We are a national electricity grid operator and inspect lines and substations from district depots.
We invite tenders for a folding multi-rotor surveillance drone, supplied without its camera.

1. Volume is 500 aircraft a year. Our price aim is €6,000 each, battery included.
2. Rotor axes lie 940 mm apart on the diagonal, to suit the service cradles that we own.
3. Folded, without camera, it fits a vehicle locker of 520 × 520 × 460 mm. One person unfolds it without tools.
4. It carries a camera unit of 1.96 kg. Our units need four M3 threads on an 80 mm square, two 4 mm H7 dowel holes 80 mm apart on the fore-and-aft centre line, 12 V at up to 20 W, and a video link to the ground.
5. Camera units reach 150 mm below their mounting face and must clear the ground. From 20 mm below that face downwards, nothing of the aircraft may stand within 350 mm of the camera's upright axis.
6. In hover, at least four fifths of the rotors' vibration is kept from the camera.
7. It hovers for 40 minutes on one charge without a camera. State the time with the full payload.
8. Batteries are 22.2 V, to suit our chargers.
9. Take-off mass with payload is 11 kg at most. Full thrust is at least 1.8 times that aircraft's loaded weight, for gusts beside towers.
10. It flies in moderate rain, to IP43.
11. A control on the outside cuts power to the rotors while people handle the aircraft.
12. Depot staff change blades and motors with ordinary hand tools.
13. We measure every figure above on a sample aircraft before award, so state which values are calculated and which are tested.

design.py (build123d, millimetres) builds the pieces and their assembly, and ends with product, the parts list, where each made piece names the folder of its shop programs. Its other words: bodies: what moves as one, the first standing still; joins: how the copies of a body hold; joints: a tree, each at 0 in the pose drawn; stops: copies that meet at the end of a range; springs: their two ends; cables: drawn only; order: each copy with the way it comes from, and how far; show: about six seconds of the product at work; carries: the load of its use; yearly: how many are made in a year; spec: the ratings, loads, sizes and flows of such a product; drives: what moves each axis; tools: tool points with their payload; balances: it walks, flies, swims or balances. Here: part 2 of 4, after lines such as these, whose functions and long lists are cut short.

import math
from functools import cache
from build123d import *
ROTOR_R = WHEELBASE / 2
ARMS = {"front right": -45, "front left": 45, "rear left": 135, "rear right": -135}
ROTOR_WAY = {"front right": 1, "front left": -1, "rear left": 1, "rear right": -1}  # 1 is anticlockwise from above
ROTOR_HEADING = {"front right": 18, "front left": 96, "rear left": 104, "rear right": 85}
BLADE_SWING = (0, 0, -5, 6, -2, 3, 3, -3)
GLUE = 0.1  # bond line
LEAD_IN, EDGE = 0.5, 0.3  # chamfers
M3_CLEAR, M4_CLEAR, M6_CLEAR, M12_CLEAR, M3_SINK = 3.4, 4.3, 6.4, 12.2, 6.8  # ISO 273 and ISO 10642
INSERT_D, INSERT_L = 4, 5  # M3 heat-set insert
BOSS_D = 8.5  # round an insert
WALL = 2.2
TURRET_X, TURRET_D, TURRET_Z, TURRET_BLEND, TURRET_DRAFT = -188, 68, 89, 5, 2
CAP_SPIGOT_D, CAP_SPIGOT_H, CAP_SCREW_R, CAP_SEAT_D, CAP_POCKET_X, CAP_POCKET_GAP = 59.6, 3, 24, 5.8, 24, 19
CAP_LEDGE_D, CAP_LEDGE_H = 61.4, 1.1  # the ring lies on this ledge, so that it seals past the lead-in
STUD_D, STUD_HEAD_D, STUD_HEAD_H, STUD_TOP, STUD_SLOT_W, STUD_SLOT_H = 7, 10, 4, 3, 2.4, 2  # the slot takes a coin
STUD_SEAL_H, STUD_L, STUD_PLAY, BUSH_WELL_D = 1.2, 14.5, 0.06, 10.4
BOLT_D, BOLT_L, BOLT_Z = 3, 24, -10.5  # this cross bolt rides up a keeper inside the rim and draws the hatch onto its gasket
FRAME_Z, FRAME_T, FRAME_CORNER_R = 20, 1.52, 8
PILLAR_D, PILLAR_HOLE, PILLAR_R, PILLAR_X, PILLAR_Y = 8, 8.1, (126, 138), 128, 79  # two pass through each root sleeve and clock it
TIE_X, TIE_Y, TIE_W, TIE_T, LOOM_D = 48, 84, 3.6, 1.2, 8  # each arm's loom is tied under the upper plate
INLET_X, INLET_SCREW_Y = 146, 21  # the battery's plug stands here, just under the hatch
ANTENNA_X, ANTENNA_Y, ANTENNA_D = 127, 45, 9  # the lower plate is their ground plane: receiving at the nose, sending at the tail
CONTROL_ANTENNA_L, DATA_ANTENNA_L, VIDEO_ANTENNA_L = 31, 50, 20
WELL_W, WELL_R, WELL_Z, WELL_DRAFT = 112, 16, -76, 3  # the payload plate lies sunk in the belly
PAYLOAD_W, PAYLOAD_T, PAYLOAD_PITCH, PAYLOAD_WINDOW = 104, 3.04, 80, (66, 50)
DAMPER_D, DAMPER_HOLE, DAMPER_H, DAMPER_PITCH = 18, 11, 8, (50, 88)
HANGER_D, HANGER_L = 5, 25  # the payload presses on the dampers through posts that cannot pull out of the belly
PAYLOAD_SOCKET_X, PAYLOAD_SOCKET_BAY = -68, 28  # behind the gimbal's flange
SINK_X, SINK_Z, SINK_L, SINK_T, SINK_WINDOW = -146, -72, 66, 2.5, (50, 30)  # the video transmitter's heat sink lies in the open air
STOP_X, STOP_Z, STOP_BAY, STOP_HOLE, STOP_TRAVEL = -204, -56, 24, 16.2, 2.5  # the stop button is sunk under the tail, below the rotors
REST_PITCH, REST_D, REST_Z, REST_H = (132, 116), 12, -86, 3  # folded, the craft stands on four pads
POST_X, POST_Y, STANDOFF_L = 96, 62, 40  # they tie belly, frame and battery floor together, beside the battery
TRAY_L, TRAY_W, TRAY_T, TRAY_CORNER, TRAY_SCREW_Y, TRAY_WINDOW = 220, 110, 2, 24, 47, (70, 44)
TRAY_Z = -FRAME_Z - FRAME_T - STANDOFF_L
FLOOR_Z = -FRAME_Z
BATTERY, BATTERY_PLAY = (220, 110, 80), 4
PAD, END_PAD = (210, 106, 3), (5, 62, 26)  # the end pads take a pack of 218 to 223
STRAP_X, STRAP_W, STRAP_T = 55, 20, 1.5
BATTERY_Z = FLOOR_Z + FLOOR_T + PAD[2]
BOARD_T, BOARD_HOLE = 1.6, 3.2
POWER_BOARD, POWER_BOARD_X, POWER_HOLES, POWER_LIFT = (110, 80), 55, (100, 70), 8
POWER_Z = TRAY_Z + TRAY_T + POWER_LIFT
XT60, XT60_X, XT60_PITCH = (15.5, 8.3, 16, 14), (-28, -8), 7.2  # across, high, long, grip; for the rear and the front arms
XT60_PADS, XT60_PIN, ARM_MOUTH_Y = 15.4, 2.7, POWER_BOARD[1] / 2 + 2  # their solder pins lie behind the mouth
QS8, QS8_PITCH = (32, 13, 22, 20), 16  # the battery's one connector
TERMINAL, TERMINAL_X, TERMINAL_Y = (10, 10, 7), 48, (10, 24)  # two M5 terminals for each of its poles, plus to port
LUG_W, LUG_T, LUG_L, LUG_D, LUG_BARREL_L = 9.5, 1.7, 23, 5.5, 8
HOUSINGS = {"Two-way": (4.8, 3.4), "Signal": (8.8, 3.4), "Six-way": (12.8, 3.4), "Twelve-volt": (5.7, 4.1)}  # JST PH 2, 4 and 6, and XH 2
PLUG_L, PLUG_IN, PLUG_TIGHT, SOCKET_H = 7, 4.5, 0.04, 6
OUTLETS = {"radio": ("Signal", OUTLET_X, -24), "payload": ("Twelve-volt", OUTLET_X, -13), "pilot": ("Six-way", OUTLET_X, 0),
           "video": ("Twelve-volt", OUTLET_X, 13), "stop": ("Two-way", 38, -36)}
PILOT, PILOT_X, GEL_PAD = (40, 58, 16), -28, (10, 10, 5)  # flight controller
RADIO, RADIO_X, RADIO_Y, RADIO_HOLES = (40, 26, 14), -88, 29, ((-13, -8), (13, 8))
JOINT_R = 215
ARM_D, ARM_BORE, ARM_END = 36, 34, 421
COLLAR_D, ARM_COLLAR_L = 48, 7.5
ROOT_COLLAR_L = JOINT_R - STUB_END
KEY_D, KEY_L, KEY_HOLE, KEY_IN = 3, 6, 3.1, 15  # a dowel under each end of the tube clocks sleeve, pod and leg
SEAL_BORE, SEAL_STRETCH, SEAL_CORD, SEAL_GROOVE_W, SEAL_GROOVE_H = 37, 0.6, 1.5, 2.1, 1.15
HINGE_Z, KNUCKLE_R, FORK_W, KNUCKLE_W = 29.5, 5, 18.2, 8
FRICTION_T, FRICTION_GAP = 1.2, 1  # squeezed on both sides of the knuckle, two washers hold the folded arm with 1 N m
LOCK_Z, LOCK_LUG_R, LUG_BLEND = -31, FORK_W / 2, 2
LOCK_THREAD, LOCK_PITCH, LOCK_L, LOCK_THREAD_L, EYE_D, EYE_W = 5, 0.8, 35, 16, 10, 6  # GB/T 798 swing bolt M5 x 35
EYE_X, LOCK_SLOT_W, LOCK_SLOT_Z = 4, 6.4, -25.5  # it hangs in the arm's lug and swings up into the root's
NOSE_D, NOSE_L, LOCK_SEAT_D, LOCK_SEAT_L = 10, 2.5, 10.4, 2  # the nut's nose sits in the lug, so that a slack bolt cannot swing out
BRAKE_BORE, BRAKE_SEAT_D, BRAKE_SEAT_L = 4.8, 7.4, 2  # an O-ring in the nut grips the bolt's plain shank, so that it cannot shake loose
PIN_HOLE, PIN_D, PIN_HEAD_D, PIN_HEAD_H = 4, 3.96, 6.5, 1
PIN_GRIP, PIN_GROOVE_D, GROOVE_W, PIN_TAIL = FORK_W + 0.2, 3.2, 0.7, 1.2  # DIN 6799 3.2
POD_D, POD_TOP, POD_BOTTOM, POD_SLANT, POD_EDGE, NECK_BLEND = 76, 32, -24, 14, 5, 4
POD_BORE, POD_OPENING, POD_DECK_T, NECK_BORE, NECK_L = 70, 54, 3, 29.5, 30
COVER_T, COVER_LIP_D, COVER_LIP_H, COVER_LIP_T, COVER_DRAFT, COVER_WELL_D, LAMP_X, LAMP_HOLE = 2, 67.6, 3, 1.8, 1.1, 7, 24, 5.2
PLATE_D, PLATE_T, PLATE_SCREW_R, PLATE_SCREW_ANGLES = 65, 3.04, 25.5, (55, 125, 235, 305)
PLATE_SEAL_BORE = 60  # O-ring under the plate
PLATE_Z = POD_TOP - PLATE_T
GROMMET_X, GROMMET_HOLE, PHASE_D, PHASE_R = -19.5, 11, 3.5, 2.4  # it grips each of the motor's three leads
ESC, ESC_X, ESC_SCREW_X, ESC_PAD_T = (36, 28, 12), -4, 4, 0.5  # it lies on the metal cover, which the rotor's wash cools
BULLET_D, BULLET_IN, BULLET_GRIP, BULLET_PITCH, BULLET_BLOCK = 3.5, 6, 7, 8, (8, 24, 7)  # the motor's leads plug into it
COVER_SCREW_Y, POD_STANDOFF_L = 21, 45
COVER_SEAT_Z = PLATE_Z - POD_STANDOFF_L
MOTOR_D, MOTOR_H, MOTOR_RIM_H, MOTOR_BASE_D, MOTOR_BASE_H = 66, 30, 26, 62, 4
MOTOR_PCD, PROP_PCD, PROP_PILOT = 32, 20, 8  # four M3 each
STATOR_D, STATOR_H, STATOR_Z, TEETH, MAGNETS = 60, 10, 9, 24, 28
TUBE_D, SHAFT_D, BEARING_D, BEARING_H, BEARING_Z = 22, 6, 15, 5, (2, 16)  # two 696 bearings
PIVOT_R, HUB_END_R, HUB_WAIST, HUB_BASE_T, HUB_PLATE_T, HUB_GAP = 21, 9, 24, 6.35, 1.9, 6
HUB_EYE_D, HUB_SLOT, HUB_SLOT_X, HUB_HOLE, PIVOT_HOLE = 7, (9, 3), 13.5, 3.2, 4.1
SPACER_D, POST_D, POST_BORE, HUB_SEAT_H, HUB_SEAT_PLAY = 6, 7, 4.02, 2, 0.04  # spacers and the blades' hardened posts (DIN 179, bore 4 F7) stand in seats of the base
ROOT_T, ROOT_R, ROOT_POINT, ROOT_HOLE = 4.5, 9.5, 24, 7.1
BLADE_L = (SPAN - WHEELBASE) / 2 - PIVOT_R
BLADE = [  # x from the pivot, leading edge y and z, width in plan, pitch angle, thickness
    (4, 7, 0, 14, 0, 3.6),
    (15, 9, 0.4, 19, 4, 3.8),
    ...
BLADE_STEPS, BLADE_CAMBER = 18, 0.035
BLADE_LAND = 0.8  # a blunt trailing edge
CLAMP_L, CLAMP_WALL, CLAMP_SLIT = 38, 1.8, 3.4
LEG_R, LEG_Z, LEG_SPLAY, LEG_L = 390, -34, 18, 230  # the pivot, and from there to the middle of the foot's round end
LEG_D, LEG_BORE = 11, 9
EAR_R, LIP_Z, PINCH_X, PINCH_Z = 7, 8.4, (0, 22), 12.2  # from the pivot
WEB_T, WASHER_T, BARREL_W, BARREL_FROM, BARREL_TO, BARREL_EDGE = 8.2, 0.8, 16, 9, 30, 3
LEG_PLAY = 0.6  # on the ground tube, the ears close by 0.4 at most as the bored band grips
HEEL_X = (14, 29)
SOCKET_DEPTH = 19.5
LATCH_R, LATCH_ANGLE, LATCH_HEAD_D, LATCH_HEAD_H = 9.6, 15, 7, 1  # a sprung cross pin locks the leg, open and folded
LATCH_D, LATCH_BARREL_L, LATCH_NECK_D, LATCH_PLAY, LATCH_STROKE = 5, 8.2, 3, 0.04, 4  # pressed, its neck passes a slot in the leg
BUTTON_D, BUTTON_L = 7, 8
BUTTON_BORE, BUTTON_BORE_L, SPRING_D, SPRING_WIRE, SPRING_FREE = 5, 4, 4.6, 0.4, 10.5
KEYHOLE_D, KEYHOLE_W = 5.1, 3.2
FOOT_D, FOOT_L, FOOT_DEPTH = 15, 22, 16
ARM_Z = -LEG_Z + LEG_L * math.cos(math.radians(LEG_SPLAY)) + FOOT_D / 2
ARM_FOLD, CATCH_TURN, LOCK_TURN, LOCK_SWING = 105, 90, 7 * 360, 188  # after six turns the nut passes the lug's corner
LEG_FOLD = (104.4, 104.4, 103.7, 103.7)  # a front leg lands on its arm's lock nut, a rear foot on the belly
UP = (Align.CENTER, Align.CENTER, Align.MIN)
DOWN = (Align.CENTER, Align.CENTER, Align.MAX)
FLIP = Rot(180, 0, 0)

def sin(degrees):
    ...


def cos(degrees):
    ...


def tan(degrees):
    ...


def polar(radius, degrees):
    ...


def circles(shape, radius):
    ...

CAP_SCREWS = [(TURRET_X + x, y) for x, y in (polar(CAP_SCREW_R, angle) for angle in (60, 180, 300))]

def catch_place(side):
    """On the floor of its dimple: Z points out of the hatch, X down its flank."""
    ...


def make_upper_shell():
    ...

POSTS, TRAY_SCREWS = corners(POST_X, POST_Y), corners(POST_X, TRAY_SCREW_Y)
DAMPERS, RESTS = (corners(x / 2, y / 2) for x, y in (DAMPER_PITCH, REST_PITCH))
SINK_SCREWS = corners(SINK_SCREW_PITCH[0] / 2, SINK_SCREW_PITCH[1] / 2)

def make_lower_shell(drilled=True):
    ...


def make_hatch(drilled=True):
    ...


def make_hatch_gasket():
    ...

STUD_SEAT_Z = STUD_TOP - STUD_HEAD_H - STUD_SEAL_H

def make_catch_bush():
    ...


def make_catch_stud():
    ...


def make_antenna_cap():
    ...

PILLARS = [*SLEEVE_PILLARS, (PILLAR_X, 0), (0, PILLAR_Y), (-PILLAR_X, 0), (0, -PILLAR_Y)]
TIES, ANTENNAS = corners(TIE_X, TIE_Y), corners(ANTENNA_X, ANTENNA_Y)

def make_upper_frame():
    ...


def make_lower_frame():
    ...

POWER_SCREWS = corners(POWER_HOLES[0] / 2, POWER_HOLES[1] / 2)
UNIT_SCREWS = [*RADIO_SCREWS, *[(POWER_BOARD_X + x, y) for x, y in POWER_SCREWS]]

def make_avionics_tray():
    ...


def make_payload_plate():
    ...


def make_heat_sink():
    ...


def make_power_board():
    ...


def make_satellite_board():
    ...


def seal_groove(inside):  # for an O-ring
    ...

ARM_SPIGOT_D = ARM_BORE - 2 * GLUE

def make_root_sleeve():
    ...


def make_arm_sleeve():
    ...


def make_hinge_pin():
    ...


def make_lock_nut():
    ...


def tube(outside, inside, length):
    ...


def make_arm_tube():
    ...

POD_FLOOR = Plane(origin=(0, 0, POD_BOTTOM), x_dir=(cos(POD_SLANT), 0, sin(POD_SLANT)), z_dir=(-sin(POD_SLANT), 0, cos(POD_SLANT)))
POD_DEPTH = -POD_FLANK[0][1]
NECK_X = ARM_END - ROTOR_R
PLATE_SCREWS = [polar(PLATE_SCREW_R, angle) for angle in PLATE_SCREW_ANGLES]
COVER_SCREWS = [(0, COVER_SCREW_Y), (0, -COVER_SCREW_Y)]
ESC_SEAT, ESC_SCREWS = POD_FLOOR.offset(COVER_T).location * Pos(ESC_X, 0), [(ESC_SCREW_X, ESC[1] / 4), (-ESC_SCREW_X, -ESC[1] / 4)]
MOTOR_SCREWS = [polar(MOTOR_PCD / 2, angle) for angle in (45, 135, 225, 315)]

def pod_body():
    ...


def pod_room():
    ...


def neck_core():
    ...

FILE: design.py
def make_motor_pod():
    with BuildPart() as pod:
        add(pod_body())
        with BuildSketch(Plane.YZ.offset(NECK_X).rotated((-90, 0, 0))):
            Circle(ARM_D / 2)
        extrude(amount=-NECK_X / 2)
        fillet(pod.faces().filter_by(GeomType.CYLINDER).edges().filter_by(GeomType.BSPLINE), NECK_BLEND)
        with BuildSketch(Plane.YZ.offset(NECK_X)):  # bonded into the tube
            Circle(ARM_SPIGOT_D / 2)
        extrude(amount=-NECK_L)
        chamfer(circles(pod, ARM_SPIGOT_D / 2).sort_by(Axis.X)[0], LEAD_IN)
        split(bisect_by=POD_FLOOR.offset(COVER_T))
        add(pod_room(), mode=Mode.SUBTRACT)
        add(neck_core(), mode=Mode.SUBTRACT)
        with Locations((NECK_X - KEY_IN, 0)):
            Cylinder(KEY_HOLE / 2, ARM_D, align=DOWN, mode=Mode.SUBTRACT)
        with Locations((0, 0, PLATE_Z)):  # the motor plate's seat
            Cylinder(PLATE_D / 2 + 0.2, PLATE_T, align=UP, mode=Mode.SUBTRACT)
        with Locations(*[(x, y, PLATE_Z) for x, y in PLATE_SCREWS]):
            Cone(BOSS_D / 2 - 0.2, BOSS_D / 2, INSERT_L + 3, align=DOWN)
            Cylinder(INSERT_D / 2, INSERT_L + 1, align=DOWN, mode=Mode.SUBTRACT)
        extrude(Plane.XY.offset(PLATE_Z) * seal_groove(PLATE_SEAL_BORE - SEAL_STRETCH), amount=SEAL_GROOVE_H, dir=(0, 0, -1), mode=Mode.SUBTRACT)
    return pod.part


LAMP_Z = POD_BOTTOM + LAMP_X * tan(POD_SLANT) + 6


def make_pod_cover(drilled=True):
    with BuildPart() as lip:
        outer, inner, lean = COVER_LIP_D / 2, COVER_LIP_D / 2 - COVER_LIP_T, POD_DEPTH / 2 * tan(COVER_DRAFT)
        with Locations((0, 0, POD_BOTTOM + COVER_T + SEAL_CORD / 2)):
            Cone(outer + lean, outer - lean, POD_DEPTH)
            Cone(inner - lean, inner + lean, POD_DEPTH, mode=Mode.SUBTRACT)
        split(bisect_by=POD_FLOOR.offset(COVER_T + COVER_LIP_H), keep=Keep.BOTTOM)
        with Locations(*[(x, y, COVER_SEAT_Z) for x, y in COVER_SCREWS]):  # screw wells
            Cone(COVER_WELL_D / 2 + COVER_T + 0.6, COVER_WELL_D / 2 + COVER_T - 0.4, 15, align=DOWN)
        with Locations((LAMP_X, 0, LAMP_Z)):
            Cone(5, 4.3, 10, align=DOWN)
        split(bisect_by=POD_FLOOR.offset(COVER_T))
    with BuildPart() as cover:
        add(pod_body())
        split(bisect_by=POD_FLOOR.offset(COVER_T), keep=Keep.BOTTOM)
        add(lip.part)
        floor = POD_FLOOR.offset(COVER_T)
        fillet(cover.faces().filter_by(GeomType.CONE).edges().filter_by(lambda e: all(abs(floor.to_local_coords(e @ t).Z) < 1e-3 for t in (0, 0.3, 0.6))), 0.6)
        with Locations(*[(x, y, COVER_SEAT_Z) for x, y in COVER_SCREWS]):
            Cylinder(M3_CLEAR / 2, COVER_T, align=DOWN, mode=Mode.SUBTRACT)
            with Locations((0, 0, -COVER_T)):
                Cone(COVER_WELL_D / 2 + 1, COVER_WELL_D / 2, 12, align=DOWN, mode=Mode.SUBTRACT)
        if drilled:
            with Locations((LAMP_X, 0)):
                Hole(LAMP_HOLE / 2)
            with Locations(*[ESC_SEAT * Pos(x, y) for x, y in ESC_SCREWS]):
                Hole(M3_CLEAR / 2)
    return cover.part


def make_motor_plate():
    with BuildPart() as plate:
        Cylinder(PLATE_D / 2, PLATE_T, align=UP)
        with Locations(*[(x, y, PLATE_T) for x, y in PLATE_SCREWS]):
            CounterSinkHole(M3_CLEAR / 2, M3_SINK / 2, counter_sink_angle=90)
        with Locations(*[Pos(x, y) * Rot(180, 0, 0) for x, y in MOTOR_SCREWS]):
            CounterSinkHole(M3_CLEAR / 2, M3_SINK / 2, counter_sink_angle=90)
        with Locations(*COVER_SCREWS):  # M3
            Hole(3 / 2)
        with Locations((GROMMET_X, 0)):
            Hole(GROMMET_HOLE / 2)
    return plate.part


# ================================================================ propeller
HUB_SCREWS = [polar(PROP_PCD / 2, angle) for angle in (45, 135, 225, 315)]
PIVOTS = [(PIVOT_R, 0), (-PIVOT_R, 0)]


def hub_outline():
    with BuildSketch() as outline:
        RectangleRounded(HUB_WAIST, HUB_WAIST, 5)
        SlotCenterToCenter(2 * PIVOT_R, 2 * HUB_END_R)
        fillet(outline.vertices().filter_by(lambda v: abs(abs(v.Y) - HUB_END_R) < 1e-4 and abs(v.X) < PIVOT_R - 1), 5)
    return outline.sketch


def make_hub_base():
    with BuildPart() as base:
        extrude(hub_outline(), amount=HUB_BASE_T)
        Hole(PROP_PILOT / 2)
        with Locations(*HUB_SCREWS):
            Hole(HUB_HOLE / 2)
        with Locations(*PIVOTS):  # M4
            Hole(4 / 2)
        for spots, seat in ((HUB_SCREWS, SPACER_D), (PIVOTS, POST_D)):
            with Locations(*[(x, y, HUB_BASE_T) for x, y in spots]):
                Cylinder((seat + HUB_SEAT_PLAY) / 2, HUB_SEAT_H, align=DOWN, mode=Mode.SUBTRACT)
    return base.part


def make_hub_plate():
    with BuildPart() as plate:
        with BuildSketch():
            add(hub_outline())
            Circle(HUB_EYE_D / 2, mode=Mode.SUBTRACT)
            with PolarLocations(HUB_SLOT_X, 2):
                SlotOverall(*HUB_SLOT, rotation=90, mode=Mode.SUBTRACT)
        extrude(amount=HUB_PLATE_T)
        with Locations(*HUB_SCREWS):
            Hole(HUB_HOLE / 2)
        with Locations(*PIVOTS):
            Hole(PIVOT_HOLE / 2)
    return plate.part


def blade_rows():
    """Sections at even steps, on fair curves through BLADE."""
    stations = [row[0] for row in BLADE]
    plan, twist = (Edge.make_spline([Vector(row[columns]) for row in BLADE], parameters=stations).geom_adaptor() for columns in (slice(1, 4), slice(4, 6)))
    steps = [stations[0] + (BLADE_L - stations[0]) * k / BLADE_STEPS for k in range(BLADE_STEPS + 1)]
    return [(x, *plan.Value(x).Coord(), *twist.Value(x).Coord()[:2]) for x in steps]


def mean_line(row, share, way):
    """The point at that share of the chord behind the leading edge."""
    x, lead_y, lead_z, width, pitch, _ = row
    arch = 4 * BLADE_CAMBER * width * share * (1 - share) * min(1, x / BLADE[3][0])
    return Vector(x, way * (lead_y - share * width), lead_z - share * width * tan(pitch) + arch)


def aerofoil(row, way):
    shares = (1, 0.8, 0.55, 0.3, 0.12, 0.03)
    half = [Vector(0, 0, 1.3 * (row[5] - BLADE_LAND / 3) * math.sqrt(s) * (1 - s) + s * BLADE_LAND / 2) for s in shares]
    upper = [mean_line(row, s, way) + h for s, h in zip(shares, half)]
    lower = [mean_line(row, s, way) - h for s, h in zip(shares, half)]
    points = [*upper, mean_line(row, 0, way), *reversed(lower)]
    return Wire([Edge.make_spline(points, parameters=list(range(len(points)))), Edge.make_line(points[-1], points[0])])


def blade(way):
    with BuildPart() as wing:
        with BuildSketch() as root:
            Circle(ROOT_R)
            lean = math.degrees(math.acos(ROOT_R / ROOT_POINT))
            Polygon(polar(ROOT_R, -lean), (ROOT_POINT, 0), polar(ROOT_R, lean), align=None)
            fillet(root.vertices().sort_by(Axis.X)[-1], 2)
        extrude(amount=ROOT_T / 2, both=True)
        add(Solid.make_loft([aerofoil(row, way) for row in blade_rows()]))
        Cylinder(ROOT_HOLE / 2, 2 * ROOT_T, mode=Mode.SUBTRACT)
    return wing.part


def make_blade_ccw():
    return blade(1)


def make_blade_cw():
    return blade(-1)


# ================================================================ leg; the pivot is Y
CLAMP_X = (ARM_END - CLAMP_L - LEG_R, ARM_END - LEG_R)
EAR_TIP = (CLAMP_X[1], LIP_Z - 1)
EAR_TOUCH = math.degrees(math.atan2(EAR_TIP[1], EAR_TIP[0]) - math.acos(EAR_R / math.hypot(*EAR_TIP)))
LATCH = polar(LATCH_R, LATCH_ANGLE)


def clamp_section(bore=ARM_D):
    with BuildSketch() as section:
        with Locations((0, -LEG_Z)):
            Circle(ARM_D / 2 + CLAMP_WALL)
            Rectangle(FORK_W, EAR_R - LEG_Z, align=(Align.CENTER, Align.MAX))
        fillet(section.vertices().filter_by(lambda v: 0 < v.Y < -LEG_Z - 1), 0.8)
        with Locations((0, -LEG_Z)):
            Circle(bore / 2, mode=Mode.SUBTRACT)
        with Locations((0, LIP_Z)):
            Rectangle(WEB_T + 2 * WASHER_T + LEG_PLAY, -LEG_Z, align=(Align.CENTER, Align.MAX), mode=Mode.SUBTRACT)
    return section.sketch


def ear_outline():
    """The clamp from the side."""
    with BuildSketch() as outline:
        with BuildLine():
            Polyline((-EAR_R, 0), (-EAR_R, 2 * ARM_D), (CLAMP_X[1], 2 * ARM_D), EAR_TIP, polar(EAR_R, EAR_TOUCH))
            ThreePointArc(polar(EAR_R, EAR_TOUCH), (0, -EAR_R), (-EAR_R, 0))
        make_face()
    return outline.sketch


def make_leg_clamp():
    with BuildPart() as clamp:
        extrude(Plane.YZ.offset(CLAMP_X[0]) * clamp_section(), amount=CLAMP_L, dir=(1, 0, 0))
        extrude(Plane.XZ * ear_outline(), amount=ARM_D, both=True, mode=Mode.INTERSECT)
        with Locations((0, 0, -LEG_Z)):
            Box(2 * CLAMP_L, CLAMP_SLIT, -LEG_Z, align=DOWN, mode=Mode.SUBTRACT)
        with BuildSketch(Plane.XZ):
            Circle(PIN_HOLE / 2)
            with Locations(*[(x, PINCH_Z) for x in PINCH_X]):  # M3
                Circle(3 / 2)
            with Locations(LATCH):
                Circle(LATCH_NECK_D / 2)
        extrude(amount=FORK_W / 2, both=True, mode=Mode.SUBTRACT)
        with BuildSketch(Plane.XZ):
            with Locations(*[(x, PINCH_Z) for x in PINCH_X]):
                Circle(M3_CLEAR / 2)
        extrude(amount=FORK_W / 2, mode=Mode.SUBTRACT)
        with BuildSketch(Plane.XZ):
            with Locations(LATCH):
                Circle(LATCH_D / 2)
        extrude(amount=-FORK_W / 2, mode=Mode.SUBTRACT)
    return clamp.part


def along_leg(down, out):
    """x and z of a point that far down the leg's axis and that far outboard of it."""
    return down * sin(LEG_SPLAY) + out * cos(LEG_SPLAY), out * sin(LEG_SPLAY) - down * cos(LEG_SPLAY)


def socket_outline():
    eye = BARREL_W / 2
    with BuildSketch() as outline:
        with BuildLine():
            Polyline(along_leg(0, -eye), along_leg(BARREL_TO, -eye), along_leg(BARREL_TO, eye), (HEEL_X[1], LIP_Z - 3),
                     (HEEL_X[1], LIP_Z), (HEEL_X[0], LIP_Z), (HEEL_X[0] - 4, eye), (0, eye))
            RadiusArc((0, eye), along_leg(0, -eye), -eye)
        make_face()
    return outline.sketch


LEG_AXIS = Rot(0, -LEG_SPLAY, 0)
KEYHOLES = [LATCH, polar(LATCH_R, LATCH_ANGLE + min(LEG_FOLD))]  # open and folded


def make_leg_socket():
    with BuildPart() as barrel:
        with BuildSketch(Plane(LEG_AXIS).offset(-BARREL_FROM)):
            RectangleRounded(BARREL_W, BARREL_W, BARREL_EDGE)
        extrude(amount=BARREL_FROM - BARREL_TO)
    with BuildPart() as socket:
        extrude(Plane.XZ * socket_outline(), amount=WEB_T / 2, both=True)
        add(barrel.part)
        with Locations(LEG_AXIS * Pos(0, 0, -BARREL_TO)):
            Cylinder(LEG_D / 2 + GLUE, SOCKET_DEPTH, align=UP, mode=Mode.SUBTRACT)
        Cylinder(PIN_HOLE / 2, WEB_T, rotation=(90, 0, 0), mode=Mode.SUBTRACT)
        with BuildSketch(Plane.XZ):
            Circle(LATCH_R + KEYHOLE_W / 2)
            Circle(LATCH_R - KEYHOLE_W / 2, mode=Mode.SUBTRACT)
            Polygon((0, 0), *[polar(3 * LATCH_R, LATCH_ANGLE + share * min(LEG_FOLD)) for share in (0, 1)], align=None, mode=Mode.INTERSECT)
            with Locations(*KEYHOLES):
                Circle(KEYHOLE_D / 2)
        extrude(amount=WEB_T, both=True, mode=Mode.SUBTRACT)
    return socket.part


BUTTON_Z = FORK_W + LATCH_STROKE  # along the latch, from under its head
SPRING_L = LATCH_STROKE + BUTTON_BORE_L


def make_leg_latch():
    with BuildPart() as latch:
        Cylinder(LATCH_HEAD_D / 2, LATCH_HEAD_H, align=DOWN)
        Cylinder((LATCH_D - LATCH_PLAY) / 2, LATCH_BARREL_L, align=UP)
        Cylinder((LATCH_NECK_D - LATCH_PLAY) / 2, BUTTON_Z + BUTTON_L, align=UP)
        ends = latch.edges().filter_by(GeomType.CIRCLE).sort_by(Axis.Z)
        chamfer([ends[0], ends[-1], circles(latch, (LATCH_D - LATCH_PLAY) / 2).sort_by(Axis.Z)[-1]], EDGE)
    return latch.part


def make_latch_button():
    with BuildPart() as button:
        Cylinder(BUTTON_D / 2, BUTTON_L, align=UP)
        chamfer(button.edges().filter_by(GeomType.CIRCLE), EDGE)
        Hole(LATCH_NECK_D / 2)
        Cylinder(BUTTON_BORE / 2, BUTTON_BORE_L, align=UP, mode=Mode.SUBTRACT)
    return button.part


def make_latch_spring():
    return tube(SPRING_D, SPRING_D - 2 * SPRING_WIRE, SPRING_L)


LEG_TUBE_FROM = BARREL_TO - SOCKET_DEPTH
LEG_TUBE_TO = LEG_L + FOOT_D / 2 - FOOT_L + FOOT_DEPTH


def make_leg_tube():
    return tube(LEG_D, LEG_BORE, LEG_TUBE_TO - LEG_TUBE_FROM)


def make_foot():
    top = FOOT_L - FOOT_D / 2
    with BuildPart() as foot:
        with BuildSketch(Plane.XZ):
            with BuildLine():
                Polyline((0, -FOOT_D / 2), (0, top - FOOT_DEPTH), (LEG_D / 2, top - FOOT_DEPTH), (LEG_D / 2, top - LEAD_IN),
                         (LEG_D / 2 + LEAD_IN, top), (FOOT_D / 2, top), (FOOT_D / 2, 0))
                RadiusArc((FOOT_D / 2, 0), (0, -FOOT_D / 2), FOOT_D / 2)
            make_face()
        revolve(axis=Axis.Z)
    return foot.part


# ================================================================ bought: fasteners and seals
def hex_socket(top, across, depth):
    with BuildPart() as socket:
        with BuildSketch(Plane.XY.offset(top)):
            RegularPolygon(across / 2, 6, major_radius=False)
        extrude(amount=-depth)
    return socket.part


def make_button_screw(thread, length):  # ISO 7380
    r, head, height, tip = thread / 2, 0.95 * thread, 0.55 * thread, 0.12 * thread
    with BuildPart() as screw:
        with BuildSketch(Plane.XZ):
            with BuildLine():
                Polyline((0.86 * r, height), (0, height), (0, -length), (r - tip, -length), (r, tip - length), (r, 0), (head, 0), (head, r / 5))
                RadiusArc((head, r / 5), (0.86 * r, height), -thread)
            make_face()
        revolve(axis=Axis.Z)
        add(hex_socket(height, (thread + 1) / 2, 0.36 * thread), mode=Mode.SUBTRACT)
    return screw.part


def make_countersunk_screw(length):  # ISO 10642 M3
    with BuildPart() as screw:
        Cone(1.5, 3.36, 1.86, align=DOWN)
        Cylinder(1.5, length, align=DOWN)
        add(hex_socket(0, 2, 1.1), mode=Mode.SUBTRACT)
    return screw.part


def make_cap_screw():  # DIN 464 M3 x 10
    with BuildPart() as screw:
        with Locations((0, 0, 7.5)):
            Cylinder(6, 2.5, align=DOWN)
        chamfer(screw.edges().filter_by(GeomType.CIRCLE), EDGE)
        Cylinder(3, 5, align=UP)
        Cylinder(1.5, 10, align=DOWN)
        chamfer(screw.edges().group_by(Axis.Z)[0], EDGE)
    return screw.part


def make_swing_bolt():  # GB/T 798; the middle of its eye is the origin
    with BuildPart() as bolt:
        Cylinder(LOCK_THREAD / 2, LOCK_L, align=UP)
        chamfer(bolt.edges().group_by(Axis.Z)[-1], LEAD_IN)
        Sphere(EYE_D / 2)
        Box(EYE_D, EYE_W, 2 * LOCK_L, mode=Mode.INTERSECT)
        Cylinder(PIN_HOLE / 2 + 0.05, EYE_D, rotation=(90, 0, 0), mode=Mode.SUBTRACT)
    return bolt.part


def make_nut(thread, across, height):
    with BuildPart() as nut:
        with BuildSketch():
            RegularPolygon(across / 2, 6, major_radius=False)
            Circle(thread / 2, mode=Mode.SUBTRACT)
        extrude(amount=height)
    return nut.part


def make_long_standoff(length):
    with BuildPart() as standoff:
        add(hex_socket(length, 5.5, length))
        Cylinder(1.5, 6, align=DOWN)
        with Locations((0, 0, length)):
            Hole(1.5, 8)
    return standoff.part


def make_pillar(outside, thread, length):
    with BuildPart() as pillar:
        Cylinder(outside / 2, length, align=UP)
        chamfer(pillar.edges().filter_by(GeomType.CIRCLE), EDGE)
        with Locations((0, 0, length), FLIP):
            Hole(thread / 2, 3 * thread)
    return pillar.part


def make_insert():
    with BuildPart() as insert:
        Cylinder(INSERT_D / 2, INSERT_L, align=DOWN)
        Hole(1.5)
    return insert.part


def make_clip(groove, outside, thickness):  # DIN 6799, open toward +X
    with BuildPart() as clip:
        with BuildSketch():
            Circle(outside / 2)
            Circle(groove / 2, mode=Mode.SUBTRACT)
            Rectangle(outside, 0.84 * groove, align=(Align.MIN, Align.CENTER), mode=Mode.SUBTRACT)
        extrude(amount=thickness)
    return clip.part


def make_o_ring(bore, cord):
    with BuildPart() as ring:
        Torus((bore + cord) / 2, cord / 2)
    return ring.part


def make_cover_seal():  # stretched round the cover's slanted lip
    radius = (COVER_LIP_D + 0.75 * SEAL_CORD) / 2
    with BuildPart() as seal:
        with BuildLine(Plane(Pos(0, 0, (COVER_T + SEAL_CORD / 2) / cos(POD_SLANT)) * POD_FLOOR.location)) as way:
            EllipticalCenterArc((-radius * tan(POD_SLANT) * tan(COVER_DRAFT), 0), radius / cos(POD_SLANT), radius, start_angle=0, arc_size=360)
        with BuildSketch(Plane(origin=way.line @ 0, z_dir=way.line % 0)):
            Circle(SEAL_CORD / 2)
        sweep()
    return seal.part


def make_dowel(diameter, length):  # ISO 8734 and ISO 2338
    with BuildPart() as dowel:
        Cylinder(diameter / 2, length, align=UP)
        chamfer(dowel.edges().filter_by(GeomType.CIRCLE), 0.3)
    return dowel.part


def make_grommet():
    with BuildPart() as grommet:
        with Locations((0, 0, PLATE_T)):
            Cylinder(GROMMET_HOLE / 2 + 1.5, 1.5, align=UP)
        fillet(grommet.edges().group_by(Axis.Z)[-1], 0.5)
        Cylinder(GROMMET_HOLE / 2, PLATE_T, align=UP)
        Cone(GROMMET_HOLE / 2 - 0.3, GROMMET_HOLE / 2 + 0.6, 1.5, align=DOWN)
        with PolarLocations(PHASE_R, 3):
            Hole(PHASE_D / 2)
    return grommet.part


HANGER_TOP = HANGER_L - DAMPER_H


def make_damper():  # a spool; the payload's weight presses on its upper half
    with BuildPart() as damper:
        Cylinder(DAMPER_D / 2, DAMPER_H, align=DOWN)
        Cylinder(DAMPER_HOLE / 2, WALL, align=UP)
        with Locations((0, 0, WALL)):
            Cone(DAMPER_D / 2 - 1, DAMPER_HOLE / 2 + 1, HANGER_TOP - WALL, align=UP)
        Hole(HANGER_D / 2)
    return damper.part


def make_rest():  # self-adhesive foot
    with BuildPart() as rest:
        Cone(REST_D / 2 - 0.95, REST_D / 2, REST_H, align=DOWN)
    return rest.part


def make_end_pad():  # its back is x = 0; the slope leads the battery in
    with BuildPart() as pad:
        Box(*END_PAD, align=(Align.MAX, Align.CENTER, Align.MIN))
        chamfer(pad.edges().filter_by(Axis.Y).group_by(Axis.Z)[-1].sort_by(Axis.X)[0], END_PAD[0] - 1)
    return pad.part


def make_loom_tie():  # round the loom's axis, and up through the frame
    with BuildPart() as tie:
        with BuildSketch(Plane.YZ):
            for grow, mode in ((TIE_T, Mode.ADD), (0, Mode.SUBTRACT)):
                with BuildSketch(mode=Mode.PRIVATE) as side:
                    Circle(LOOM_D / 2 + grow)
                    Rectangle(LOOM_D + 2 * grow, LOOM_D / 2 + FRAME_T + grow, align=(Align.CENTER, Align.MIN))
                add(side.sketch, mode=mode)
        extrude(amount=TIE_W / 2, both=True)
        with Locations((0, 0, LOOM_D / 2 + FRAME_T)):
            Box(6.2, 6.4, 4.6, align=UP)
    return tie.part


def slab(length, width, height, radius):
    with BuildPart() as block:
        with BuildSketch():
            RectangleRounded(length, width, radius)
        extrude(amount=height)
    return block.part


# ================================================================ bought: motor, on its mounting face
MOTOR_TAPS = 6  # depth of its tapped holes
BELL_SKIRT_Z, BELL_CAP_Z, MAGNET_T = MOTOR_BASE_H + 0.5, 19.5, 1.5
MAGNET_R = STATOR_D / 2 + 0.3
FLUX_RING_R = MAGNET_R + MAGNET_T
BEARING_INNER_D = 8.9


def make_motor_base():
    with BuildPart() as base:
        Cylinder(MOTOR_BASE_D / 2, MOTOR_BASE_H, align=UP)
        Cylinder(MOTOR_PCD / 2 + 3, MOTOR_TAPS, align=UP)
        Cylinder(TUBE_D / 2, BEARING_Z[1] + BEARING_H, align=UP)
        Hole(BEARING_D / 2 - 1)
        Cylinder(BEARING_D / 2, BEARING_Z[0] + BEARING_H, align=UP, mode=Mode.SUBTRACT)
        with Locations((0, 0, BEARING_Z[1])):
            Cylinder(BEARING_D / 2, BEARING_H, align=UP, mode=Mode.SUBTRACT)
        with Locations(*MOTOR_SCREWS):
            Hole(1.5)
        with PolarLocations(-GROMMET_X, 4):  # for the leads, and to drain
            Hole(GROMMET_HOLE / 2 + 1.7)
    return base.part


def make_motor_stator():
    with BuildPart() as stator:
        with BuildSketch(Plane.XY.offset(STATOR_Z)):
            Circle(STATOR_D / 2)
            Circle(STATOR_D / 2 - 1.5, mode=Mode.SUBTRACT)
            with PolarLocations(STATOR_D / 2, TEETH, 180 / TEETH):
                Rectangle(5, 1.6, mode=Mode.SUBTRACT)
            with PolarLocations(23, TEETH):
                Rectangle(12, 2.4)
            Circle(18.5)
            Circle(TUBE_D / 2, mode=Mode.SUBTRACT)
        extrude(amount=STATOR_H)
    return stator.part


def make_motor_windings():
    with BuildPart() as windings:
        with BuildSketch(*[Plane(origin=(*polar(19, 360 / TEETH * k), STATOR_Z + STATOR_H / 2), x_dir=(0, 0, 1), z_dir=(*polar(1, 360 / TEETH * k), 0)) for k in range(TEETH)]):
            SlotOverall(STATOR_H + 4.8, 4.8)
            Rectangle(STATOR_H, 2.4, mode=Mode.SUBTRACT)
        extrude(amount=9)
        with BuildSketch(Plane.XY.offset(STATOR_Z - 2.6)):  # the wires that join the coils
            Circle(22)
            Circle(19.5, mode=Mode.SUBTRACT)
        extrude(amount=1.5)
    return windings.part


def make_motor_magnets():
    with BuildPart() as magnets:
        with BuildSketch(Plane.XY.offset(STATOR_Z - 0.5)):
            Circle(FLUX_RING_R)
            Circle(MAGNET_R, mode=Mode.SUBTRACT)
            with PolarLocations(MAGNET_R, MAGNETS):
                Rectangle(2 * MAGNET_T - 0.6, 1.2, mode=Mode.SUBTRACT)
        extrude(amount=STATOR_H + 1)
    return magnets.part


def make_motor_bell():
    ring, cap, seat = MOTOR_D / 2 - 0.3, MOTOR_D / 2, PROP_PCD / 2 + 3.5
    with BuildPart() as bell:
        with BuildSketch(Plane.XZ) as half:
            Polygon((0, 0.5), (SHAFT_D / 2, 0.5), (SHAFT_D / 2, BEARING_Z[1] + BEARING_H), (BEARING_INNER_D / 2, BEARING_Z[1] + BEARING_H),
                    (BEARING_INNER_D / 2, MOTOR_H - MOTOR_TAPS - 1.5), (seat, MOTOR_H - MOTOR_TAPS - 1.5), (seat, MOTOR_H - 3), (FLUX_RING_R - 1, MOTOR_RIM_H - 1.5),
                    (FLUX_RING_R, BELL_CAP_Z), (FLUX_RING_R, BELL_SKIRT_Z), (ring, BELL_SKIRT_Z), (ring, BELL_CAP_Z - 1), (cap, BELL_CAP_Z - 1),
                    (cap, MOTOR_RIM_H), (seat, MOTOR_H - 1), (seat, MOTOR_H), (PROP_PILOT / 2 - 0.02, MOTOR_H), (PROP_PILOT / 2 - 0.02, MOTOR_H + 3), (0, MOTOR_H + 3), align=None)
            fillet(half.vertices().group_by(Axis.X)[-1].sort_by(Axis.Y)[-1], 2)
        revolve(axis=Axis.Z)
        with Locations((0, 0, BELL_CAP_Z + 1), (0, 0, BELL_CAP_Z + 3.4)):  # two rows of vents under the rain cap
            with PolarLocations(cap, 8):
                Box(8, 15, 1.2, mode=Mode.SUBTRACT)
        with Locations(*[(x, y, MOTOR_H) for x, y in HUB_SCREWS]):
            Hole(1.5, MOTOR_TAPS + 0.5)
        with BuildSketch(Plane.XY.offset(BEARING_Z[0])):  # the clip's groove
            Circle(SHAFT_D)
            Circle(2.5, mode=Mode.SUBTRACT)
        extrude(amount=-0.7, mode=Mode.SUBTRACT)
    return bell.part


# ================================================================ bought: electrics
def make_lamp():
    with BuildPart() as lamp:
        Cylinder(2.5, 8.6, align=UP)
        fillet(lamp.edges().group_by(Axis.Z)[-1], 2.4)
        Cylinder(2.9, 1, align=UP)
        Box(3, 0.5, 4, align=DOWN)
    return lamp.part


def make_battery():
    with BuildPart() as pack:
        Box(*BATTERY, align=UP)
        fillet(pack.edges(), 4)
    return pack.part


def make_battery_strap():
    height = BATTERY_Z + BATTERY[2] - FLOOR_Z
    with BuildPart() as strap:
        with BuildSketch(Plane.YZ) as loop:
            for grow, mode in ((STRAP_T, Mode.ADD), (0, Mode.SUBTRACT)):
                with BuildSketch(mode=Mode.PRIVATE) as side:
                    with Locations((0, height / 2)):
                        Rectangle(BATTERY[1] + 2 * grow, height + 2 * grow)
                    fillet(side.vertices().group_by(Axis.Y)[-1], 4 + grow)
                    fillet(side.vertices().group_by(Axis.Y)[0], 0.5 + grow)
                add(side.sketch, mode=mode)
        extrude(amount=STRAP_W / 2, both=True)
    return strap.part


def keyed_shell(across, high, length):
    """An XT housing along Z; the two corners at its minus pole are cut off as the key."""
    with BuildPart() as shell:
        Box(across, high, length, align=UP)
        chamfer(shell.edges().filter_by(Axis.Z).group_by(Axis.X)[0], high / 4)
    return shell.part


def power_well(size, tight=0):  # the socket's mouth is z = 0
    across, high, length, _ = size
    return Pos(0, 0, -length / 2) * keyed_shell(across - 2 + tight, high - 2 + tight, length / 2)


def make_power_socket(size):
    with BuildPart() as socket:
        with Locations((0, 0, -size[2])):
            add(keyed_shell(*size[:3]))
        add(power_well(size), mode=Mode.SUBTRACT)
    return socket.part


def make_power_plug(size):
    across, high, _, grip = size
    with BuildPart() as plug:
        add(keyed_shell(across, high, grip))
        add(power_well(size, PLUG_TIGHT))
    return plug.part


INLET_EARS, INLET_EAR_T = [(INLET_SCREW_Y, 0), (-INLET_SCREW_Y, 0)], 6


def make_battery_socket():
    with BuildPart() as socket:
        with BuildSketch(Plane.XY.offset(-FRAME_T)):
            SlotCenterToCenter(2 * INLET_SCREW_Y, QS8[1] - 2)
            with Locations(*INLET_EARS):
                Circle(3 / 2, mode=Mode.SUBTRACT)
        extrude(amount=-INLET_EAR_T)
        add(power_well(QS8), mode=Mode.SUBTRACT)
        add(make_power_socket(QS8))
    return socket.part


def make_terminal():
    with BuildPart() as terminal:
        add(slab(*TERMINAL, 0.5))
        Hole(5 / 2)
    return terminal.part

def make_lug():  # the lead leaves along X
    with BuildPart() as lug:
        with BuildSketch():
            SlotCenterPoint((LUG_W / 4, 0), (0, 0), LUG_W)
            Rectangle(LUG_L - LUG_BARREL_L - LUG_W / 4, LUG_D, align=(Align.MIN, Align.CENTER))
            Circle(5.3 / 2, mode=Mode.SUBTRACT)
        extrude(amount=LUG_T)
        with Locations((LUG_L - LUG_W / 2, 0, LUG_D / 2)):
            Cylinder(LUG_D / 2, LUG_BARREL_L, rotation=(0, 90, 0), align=DOWN)
    return lug.part


def make_signal_plug(housing, tight=0):  # the socket's mouth is z = 0; with the key at +Y, pin 1 lies at -X
    across, thick = HOUSINGS[housing]
    with BuildPart() as plug:
        with Locations((0, 0, -PLUG_IN)):
            Box(across + tight, thick, PLUG_L, align=UP)
            with Locations((0, thick / 2)):
                Box(3, 0.8, PLUG_L, align=UP)
    return plug.part


def make_signal_socket(housing):
    across, thick = HOUSINGS[housing]
    with BuildPart() as socket:
        Box(across + 1.2, thick + 1.4, SOCKET_H, align=DOWN)
        add(make_signal_plug(housing), mode=Mode.SUBTRACT)
    return socket.part


def make_phase_plug():
    with BuildPart() as plug:
        Cylinder(BULLET_D / 2 + 1, BULLET_GRIP, align=UP)
        Cylinder((BULLET_D + PLUG_TIGHT) / 2, BULLET_IN, align=DOWN)
    return plug.part


def port(x, y, z, heading):
    """A socket's mouth in an upright face; Z points out of it."""
    return Location(Plane(origin=(x, y, z), x_dir=(*polar(1, heading + 90), 0), z_dir=(*polar(1, heading), 0)))


ESC_INLET, ESC_THROTTLE = (Pos(x, 0, ESC[2]) * Rot(0, 0, 90) for x in (-11, 1))
ESC_PHASES = [port(ESC[0] / 2, way * BULLET_PITCH, ESC[2] + BULLET_BLOCK[2] / 2, 0) for way in (0, 1, -1)]
PILOT_PORTS = {
    **{name: ("Two-way", port(math.copysign(PILOT[0] / 5, cos(heading)), math.copysign(PILOT[1] / 2, heading), PILOT[2] / 2, math.copysign(90, heading))) for name, heading in ARMS.items()},
    "supply": ("Six-way", port(PILOT[0] / 2, 0, PILOT[2] / 2, 0)),
    **{name: ("Signal", port(-PILOT[0] / 2, y, PILOT[2] / 2, 180) * Rot(0, 0, 180)) for name, y in (("data", -23), ("gimbal", -7), ("satellite", 7), ("receiver", 23))},
}
RADIO_PORTS = {unit: {name: (housing, port(RADIO[0] / 2, y, RADIO[2] / 2, 0)) for name, housing, y in ports} for unit, ports in (
    ("Control receiver", [("data", "Signal", -6)]),
    ("Data radio", [("supply", "Signal", -6), ("data", "Signal", 6)]),
    ("Video transmitter", [("video", "Two-way", -6), ("supply", "Twelve-volt", 6)]))}


def make_speed_controller():
    with BuildPart() as case:
        add(slab(*ESC, 2))
        with Locations((ESC[0] / 2, 0, ESC[2])):
            Box(*BULLET_BLOCK, align=(Align.MAX, Align.CENTER, Align.MIN))
        with Locations(*ESC_PHASES):
            Cylinder(BULLET_D / 2, BULLET_IN, align=DOWN, mode=Mode.SUBTRACT)
        add(ESC_INLET * power_well(XT60), mode=Mode.SUBTRACT)
        add(ESC_THROTTLE * make_signal_plug("Two-way"), mode=Mode.SUBTRACT)
        with Locations(*ESC_SCREWS):
            Cylinder(3 / 2, 5, align=UP, mode=Mode.SUBTRACT)
    return case.part


def make_thermal_pad():
    with BuildPart() as pad:
        add(slab(ESC[0], ESC[1], ESC_PAD_T, 2))
        with Locations(*ESC_SCREWS):
            Hole(M3_CLEAR / 2)
    return pad.part


def make_flight_controller():
    with BuildPart() as case:
        add(slab(*PILOT, 1.5))
        chamfer(case.edges().group_by(Axis.Z)[-1], 1)
        for housing, mouth in PILOT_PORTS.values():
            add(mouth * make_signal_plug(housing), mode=Mode.SUBTRACT)
    return case.part


def make_radio(unit):
    with BuildPart() as case:
        add(slab(*RADIO, 1.5))
        for housing, mouth in RADIO_PORTS[unit].values():
            add(mouth * make_signal_plug(housing), mode=Mode.SUBTRACT)
        with Locations(*RADIO_HOLES):
            Cylinder(3 / 2, 5, align=UP, mode=Mode.SUBTRACT)
    return case.part


ANTENNA_STUD_L, PANEL_STUD_L, VENT_BORE = 8, 9, 9
STOP_D, STOP_THREAD_L, STOP_DEPTH, STOP_TAB_L, STOP_TAB_PITCH, STOP_KEY_D, STOP_HEAD_H = 16, 15, 26, 7, 4, 12, 2
STOP_TAB_T, RESISTOR_D = 0.5, 1.8


def make_antenna(length):
    with BuildPart() as antenna:
        Cone(ANTENNA_D / 2 - 1, ANTENNA_D / 2, length, align=DOWN)
        fillet(antenna.edges().group_by(Axis.Z)[0], 2.5)
        Cylinder(ANTENNA_D / 2 + 1, 4, align=DOWN)
        Cylinder(3, ANTENNA_STUD_L, align=UP)
    return antenna.part


def make_payload_socket():
    with BuildPart() as socket:
        Cylinder(8, 2, align=DOWN)
        Cylinder(6, 10, align=DOWN)
        Cylinder(6, PANEL_STUD_L, align=UP)
        with Locations((0, 0, -10)):
            Cylinder(4.5, 7, align=UP, mode=Mode.SUBTRACT)
            with PolarLocations(2.75, 8):
                Cylinder(0.4, 7, align=UP)
    return socket.part


def make_vent():  # through its open mesh the barometer follows the air outside in a tenth of a second; the mesh is left out
    with BuildPart() as vent:
        add(hex_socket(0, 17, 5))
        Cylinder(6, PANEL_STUD_L, align=UP)
        Hole(VENT_BORE / 2)
    return vent.part


def make_stop_switch():
    with BuildPart() as body:
        Cylinder(STOP_D / 2 + 1, STOP_HEAD_H, align=UP)
        chamfer(body.edges().sort_by(Axis.Z)[-1], 0.8)
        Cylinder(STOP_D / 2, STOP_THREAD_L, align=DOWN)
        Cylinder(STOP_D / 2 - 1, STOP_DEPTH, align=DOWN)
        with Locations((0, 0, -STOP_DEPTH)):
            with GridLocations(STOP_TAB_PITCH, 0, 3, 1):
                Box(STOP_TAB_T, 2.8, STOP_TAB_L, align=DOWN)
        with Locations((0, 0, -0.6 - STOP_TRAVEL)):
            Cylinder(STOP_KEY_D / 2 + 0.1, STOP_D, align=UP, mode=Mode.SUBTRACT)
    return body.part


def make_stop_resistor():  # it fills the gap between two of the switch's tabs
    with BuildPart() as resistor:
        Cylinder(RESISTOR_D / 2, STOP_TAB_PITCH - STOP_TAB_T, rotation=(0, 90, 0))
    return resistor.part


def make_stop_button():
    with BuildPart() as button:
        with Locations((0, 0, STOP_HEAD_H + 0.3)):
            Cylinder(STOP_KEY_D / 2, 2.8, align=DOWN)
        fillet(button.edges().sort_by(Axis.Z)[-1], 0.25)
    return button.part


# ================================================================ where things are
CRAFT = Pos(0, 0, ARM_Z) * Rot(0, 0, -90)
OUTWARD, INWARD = Rot(0, 90, 0), Rot(0, -90, 0)  # turn Z along an arm
SIDEWAYS = Rot(90, 0, 0)  # turns Z across an arm, to the side of the screw heads
ARM = [CRAFT * Rot(0, 0, heading) for heading in ARMS.values()]
JOINT = [arm * Pos(JOINT_R, 0, 0) for arm in ARM]
POD = [arm * Pos(ROTOR_R, 0, 0) for arm in ARM]
CONTROLLER = [pod * ESC_SEAT * Pos(0, 0, ESC_PAD_T) for pod in POD]
MOTOR = [pod * Pos(0, 0, POD_TOP) for pod in POD]
BELL = [motor * Rot(0, 0, ROTOR_HEADING[name] - ARMS[name]) for motor, name in zip(MOTOR, ARMS)]
HUB = [bell * Pos(0, 0, MOTOR_H) for bell in BELL]
PIVOT = [hub * Rot(0, 0, turn) * Pos(PIVOT_R, 0, HUB_BASE_T) for hub in HUB for turn in (0, 180)]
BLADE_WASHER_T = (HUB_GAP - ROOT_T) / 3
BLADE_ROOT = [pivot * Pos(0, 0, BLADE_WASHER_T + ROOT_T / 2) * Rot(0, 0, swing) for pivot, swing in zip(PIVOT, BLADE_SWING)]
LEG = [arm * Pos(LEG_R, 0, LEG_Z) for arm in ARM]
KNEE = [leg * Pos(0, LEG_PLAY / 2, 0) for leg in LEG]
LEG_LATCH = [leg * Pos(LATCH[0], FORK_W / 2, LATCH[1]) * SIDEWAYS for leg in LEG]
KEYS = [key for joint, pod in zip(JOINT, POD) for key in (joint * Pos(ARM_COLLAR_L + KEY_IN, 0, -ARM_D / 2), pod * Pos(NECK_X - KEY_IN, 0, -(ARM_D + KEY_L) / 2))]
EYE = [joint * Pos(EYE_X, 0, LOCK_Z) for joint in JOINT]
LOCK = [joint * Pos(LOCK_SEAT_L - ROOT_COLLAR_L, 0, LOCK_Z) * INWARD for joint in JOINT]
PINS = [*[joint * Pos(0, -FORK_W / 2, HINGE_Z) * SIDEWAYS for joint in JOINT], *[pivot * Pos(0, -FORK_W / 2, 0) * SIDEWAYS for pivot in LEG + EYE]]
CATCH = [CRAFT * catch_place(side) for side in (1, -1)]
TURRET = CRAFT * Pos(TURRET_X, 0, TURRET_Z)
WELL = CRAFT * Pos(0, 0, WELL_Z)
SINK = CRAFT * Pos(SINK_X, 0, SINK_Z)
STOP = CRAFT * Pos(STOP_X, 0, STOP_Z) * Rot(0, 0, 90) * FLIP
UPPER_FRAME, LOWER_FRAME = CRAFT * Pos(0, 0, FRAME_Z), CRAFT * Pos(0, 0, -FRAME_Z - FRAME_T)
INLET = UPPER_FRAME * Pos(INLET_X, 0, FRAME_T) * Rot(0, 0, 90)
ANTENNA_AT = dict(zip(("port", "video", "data", "starboard"), (LOWER_FRAME * Pos(x, y) for x, y in ANTENNAS)))
TRAY = CRAFT * Pos(0, 0, TRAY_Z)
POWER = CRAFT * Pos(POWER_BOARD_X, 0, POWER_Z)
PILOT_AT = TRAY * Pos(PILOT_X, 0, TRAY_T + GEL_PAD[2])
RADIO_AT = dict(zip(RADIO_PORTS, (TRAY * Pos(RADIO_X, RADIO_Y, TRAY_T), TRAY * Pos(RADIO_X, -RADIO_Y, TRAY_T), SINK)))
TERMINALS = [POWER * Pos(TERMINAL_X, pole * y, BOARD_T) for pole in (1, -1) for y in TERMINAL_Y]
ARM_SOCKETS = [POWER * port(XT60_X[cos(heading) > 0], math.copysign(ARM_MOUTH_Y, heading), BOARD_T + XT60[1] / 2, math.copysign(90, heading)) for heading in ARMS.values()]
PORTS = {  # where each small plug goes: (unit, purpose): (housing, mouth)
    **{("Power board-1", name): (housing, POWER * Pos(x, y, BOARD_T + SOCKET_H) * Rot(0, 0, 90)) for name, (housing, x, y) in OUTLETS.items()},
    ("Satellite board-1", "data"): ("Signal", TURRET * Pos(0, 0, CAP_SPIGOT_H - SOCKET_H) * FLIP * Rot(0, 0, -90)),
    **{("Flight controller-1", name): (housing, PILOT_AT * mouth) for name, (housing, mouth) in PILOT_PORTS.items()},
    **{(f"{unit}-1", name): (housing, RADIO_AT[unit] * mouth) for unit, ports in RADIO_PORTS.items() for name, (housing, mouth) in ports.items()},
    **{(f"Speed controller-{k + 1}", "throttle"): ("Two-way", place * ESC_THROTTLE) for k, place in enumerate(CONTROLLER)},
}
PLUGS = {housing: [mouth for kind, mouth in PORTS.values() if kind == housing] for housing in HOUSINGS}
SOCKETS = {housing: [mouth for (unit, _), (kind, mouth) in PORTS.items() if kind == housing and "board" in unit] for housing in HOUSINGS}
SUNK = (M3_SINK - 6.72) / 2  # countersunk heads lie just under flush
CCW = [ROTOR_WAY[name] > 0 for name in ARMS for _ in PIVOTS]

if __name__ == "__main__":
    root_sleeve, arm_sleeve, arm_tube, hinge_pin, lock_nut = make_root_sleeve(), make_arm_sleeve(), make_arm_tube(), make_hinge_pin(), make_lock_nut()
    motor_pod, pod_cover, motor_plate, speed_controller = make_motor_pod(), make_pod_cover(), make_motor_plate(), make_speed_controller()
    motor_base, stator, windings, bell, magnets = make_motor_base(), make_motor_stator(), make_motor_windings(), make_motor_bell(), make_motor_magnets()
    inner_ring, outer_ring, shaft_clip = tube(BEARING_INNER_D, SHAFT_D, BEARING_H), tube(BEARING_D, BEARING_INNER_D + 0.1, BEARING_H), make_clip(5, 11, 0.7)
    hub_base, hub_plate, blade_ccw, blade_cw = make_hub_base(), make_hub_plate(), make_blade_ccw(), make_blade_cw()
    hub_spacer, blade_post = tube(SPACER_D, HUB_HOLE, HUB_GAP + HUB_SEAT_H), tube(POST_D, POST_BORE, HUB_GAP + HUB_SEAT_H)
    blade_washer, wave_washer, leg_washer, hinge_washer = tube(14, 7.2, BLADE_WASHER_T), tube(12, 7.2, BLADE_WASHER_T), tube(9, 4.3, WASHER_T), tube(9, 4.2, FRICTION_T)
    leg_clamp, leg_socket, leg_tube, foot = make_leg_clamp(), make_leg_socket(), make_leg_tube(), make_foot()
    leg_latch, latch_button, latch_spring, key = make_leg_latch(), make_latch_button(), make_latch_spring(), make_dowel(KEY_D, KEY_L)
    catch_bush, catch_stud, catch_bolt, catch_seal = make_catch_bush(), make_catch_stud(), make_dowel(BOLT_D, BOLT_L), make_o_ring(STUD_D, SEAL_CORD)
    m3x5, m3x6, m3x8, m3x10, m3x18, m3x20 = (make_button_screw(3, length) for length in (5, 6, 8, 10, 18, 20))
    m4x8, m4x14, m5x8, countersunk, cap_screw, insert = make_button_screw(4, 8), make_button_screw(4, 14), make_button_screw(5, 8), make_countersunk_screw(8), make_cap_screw(), make_insert()
    floor_standoff, pod_standoff, board_standoff = make_long_standoff(STANDOFF_L), make_long_standoff(POD_STANDOFF_L), make_nut(3, 5.5, POWER_LIFT)
    pillar, hanger, hanger_washer, damper, rest = make_pillar(PILLAR_D, 4, 2 * FRAME_Z), make_pillar(HANGER_D, 3, HANGER_L), tube(DAMPER_D, 3.2, 1), make_damper(), make_rest()
    pin_clip, swing_bolt, thin_nut, panel_nut, loom_tie = make_clip(PIN_GROOVE_D, 7, 0.6), make_swing_bolt(), make_nut(6, 10, 3), make_nut(12, 14, 2), make_loom_tie()
    root_seal, plate_seal, brake_ring = (make_o_ring(bore, SEAL_CORD) for bore in (SEAL_BORE + SEAL_STRETCH, PLATE_SEAL_BORE, BRAKE_BORE))
    cover_seal, grommet, lamp, thermal_pad, gel_pad, end_pad, strap = make_cover_seal(), make_grommet(), make_lamp(), make_thermal_pad(), slab(*GEL_PAD, 1), make_end_pad(), make_battery_strap()
    arm_socket, arm_plug, phase_plug, terminal, lug, control_antenna = make_power_socket(XT60), make_power_plug(XT60), make_phase_plug(), make_terminal(), make_lug(), make_antenna(CONTROL_ANTENNA_L)
    socket, plug = {housing: make_signal_socket(housing) for housing in HOUSINGS}, {housing: make_signal_plug(housing, PLUG_TIGHT) for housing in HOUSINGS}

    assembly = Compound(children=[
        CRAFT * make_lower_shell(),  # Lower shell-1
        CRAFT * make_upper_shell(),  # Upper shell-1
        CRAFT * make_hatch(),  # Hatch-1
        CRAFT * make_hatch_gasket(),  # Hatch gasket-1
        *[catch * Rot(0, 0, turn) * catch_bush for catch, turn in zip(CATCH, (0, -CATCH_TURN))],  # Catch bush
        *[catch * catch_stud for catch in CATCH],  # Catch stud
        *[catch * Pos(0, 0, STUD_SEAT_Z + STUD_SEAL_H / 2) * catch_seal for catch in CATCH],  # Catch seal
        *[catch * Pos(LEAD_IN - STUD_D / 2, 0, BOLT_Z) * OUTWARD * catch_bolt for catch in CATCH],  # Catch bolt
        TURRET * make_antenna_cap(),  # Antenna cap-1
        TURRET * Pos(0, 0, CAP_LEDGE_H + SEAL_CORD / 2) * make_o_ring(CAP_SPIGOT_D - SEAL_STRETCH, SEAL_CORD),  # Cap seal-1
        TURRET * Pos(0, 0, CAP_SPIGOT_H) * make_satellite_board(),  # Satellite board-1
        *[CRAFT * Pos(x, y, TURRET_Z + CAP_SPIGOT_H + BOARD_T) * FLIP * insert for x, y in CAP_SCREWS],  # Cap insert
        *[CRAFT * Pos(x, y, TURRET_Z - WALL) * FLIP * cap_screw for x, y in CAP_SCREWS],  # Cap screw
        UPPER_FRAME * make_upper_frame(),  # Upper frame-1
        LOWER_FRAME * make_lower_frame(),  # Lower frame-1
        *[LOWER_FRAME * Pos(x, y, FRAME_T) * pillar for x, y in PILLARS],  # Frame pillar
        *[face * m4x8 for x, y in PILLARS for face in (LOWER_FRAME * Pos(x, y) * FLIP, UPPER_FRAME * Pos(x, y, FRAME_T))],  # Frame screw
        *[UPPER_FRAME * Pos(x, y, -LOOM_D / 2) * loom_tie for x, y in TIES],  # Loom tie
        *[ANTENNA_AT[side] * control_antenna for side in ("port", "starboard")],  # Control antenna
        ANTENNA_AT["data"] * make_antenna(DATA_ANTENNA_L),  # Data antenna-1
        ANTENNA_AT["video"] * make_antenna(VIDEO_ANTENNA_L),  # Video antenna-1
        *[place * Pos(0, 0, FRAME_T) * thin_nut for place in ANTENNA_AT.values()],  # Antenna nut
        INLET * make_battery_socket(),  # Battery socket-1
        *[INLET * Pos(x, y) * m3x6 for x, y in INLET_EARS],  # Inlet screw
        INLET * make_power_plug(QS8),  # Battery plug-1
        *[CRAFT * Pos(x, y, REST_Z) * rest for x, y in RESTS],  # Belly pad
        *[WELL * Pos(x, y) * damper for x, y in DAMPERS],  # Damper
        *[WELL * Pos(x, y, -DAMPER_H) * hanger for x, y in DAMPERS],  # Hanger
        *[WELL * Pos(x, y, HANGER_TOP) * hanger_washer for x, y in DAMPERS],  # Hanger washer
        *[WELL * Pos(x, y, HANGER_TOP + 1) * m3x8 for x, y in DAMPERS],  # Hanger screw
        WELL * Pos(0, 0, -DAMPER_H - PAYLOAD_T) * make_payload_plate(),  # Payload plate-1
        *[WELL * Pos(x, y, SUNK - DAMPER_H - PAYLOAD_T) * FLIP * countersunk for x, y in DAMPERS],  # Payload screw
        WELL * Pos(PAYLOAD_SOCKET_X, 0) * make_payload_socket(),  # Payload socket-1
        WELL * Pos(PAYLOAD_SOCKET_X, 0, WALL) * panel_nut,  # Socket nut-1
        WELL * make_vent(),  # Vent-1
        WELL * Pos(0, 0, WALL) * panel_nut,  # Vent nut-1
        STOP * make_stop_switch(),  # Stop switch-1
        STOP * make_stop_button(),  # Stop button-1
        STOP * Pos(-STOP_TAB_PITCH / 2, 0, -STOP_DEPTH - STOP_TAB_L / 2) * make_stop_resistor(),  # Stop resistor-1
        STOP * Pos(0, 0, -WALL) * FLIP * make_nut(STOP_D, 19, 2.5),  # Stop nut-1
        SINK * make_heat_sink(),  # Heat sink-1
        *[SINK * Pos(x, y, WALL + INSERT_L + 1) * insert for x, y in SINK_SCREWS],  # Sink insert
        *[SINK * Pos(x, y, -SINK_T) * FLIP * m3x10 for x, y in SINK_SCREWS],  # Sink screw
        SINK * make_radio("Video transmitter"),  # Video transmitter-1
        *[SINK * Pos(x, y, -SINK_T) * FLIP * m3x6 for x, y in RADIO_HOLES],  # Transmitter screw
        *[TRAY * Pos(x, y) * insert for x, y in POSTS + TRAY_SCREWS],  # Tray insert
        TRAY * make_avionics_tray(),  # Avionics tray-1
        *[TRAY * Pos(x, y, TRAY_T) * m3x6 for x, y in TRAY_SCREWS],  # Tray screw
        *[TRAY * Pos(POWER_BOARD_X + x, y, TRAY_T) * board_standoff for x, y in POWER_SCREWS],  # Board standoff
        *[TRAY * Pos(x, y) * FLIP * m3x5 for x, y in UNIT_SCREWS],  # Unit screw
        POWER * make_power_board(),  # Power board-1
        *[POWER * Pos(x, y, BOARD_T) * m3x5 for x, y in POWER_SCREWS],  # Board screw
        *[place * terminal for place in TERMINALS],  # Battery terminal
        *[place * Pos(0, 0, TERMINAL[2]) * lug for place in TERMINALS],  # Battery lug
        *[place * Pos(0, 0, TERMINAL[2] + LUG_T) * m5x8 for place in TERMINALS],  # Lug screw
        *[mouth * arm_socket for mouth in ARM_SOCKETS],  # Arm socket
        *[mouth * arm_plug for mouth in ARM_SOCKETS],  # Arm plug
        *[mouth * socket["Signal"] for mouth in SOCKETS["Signal"]],  # Signal socket
        *[mouth * socket["Two-way"] for mouth in SOCKETS["Two-way"]],  # Two-way socket
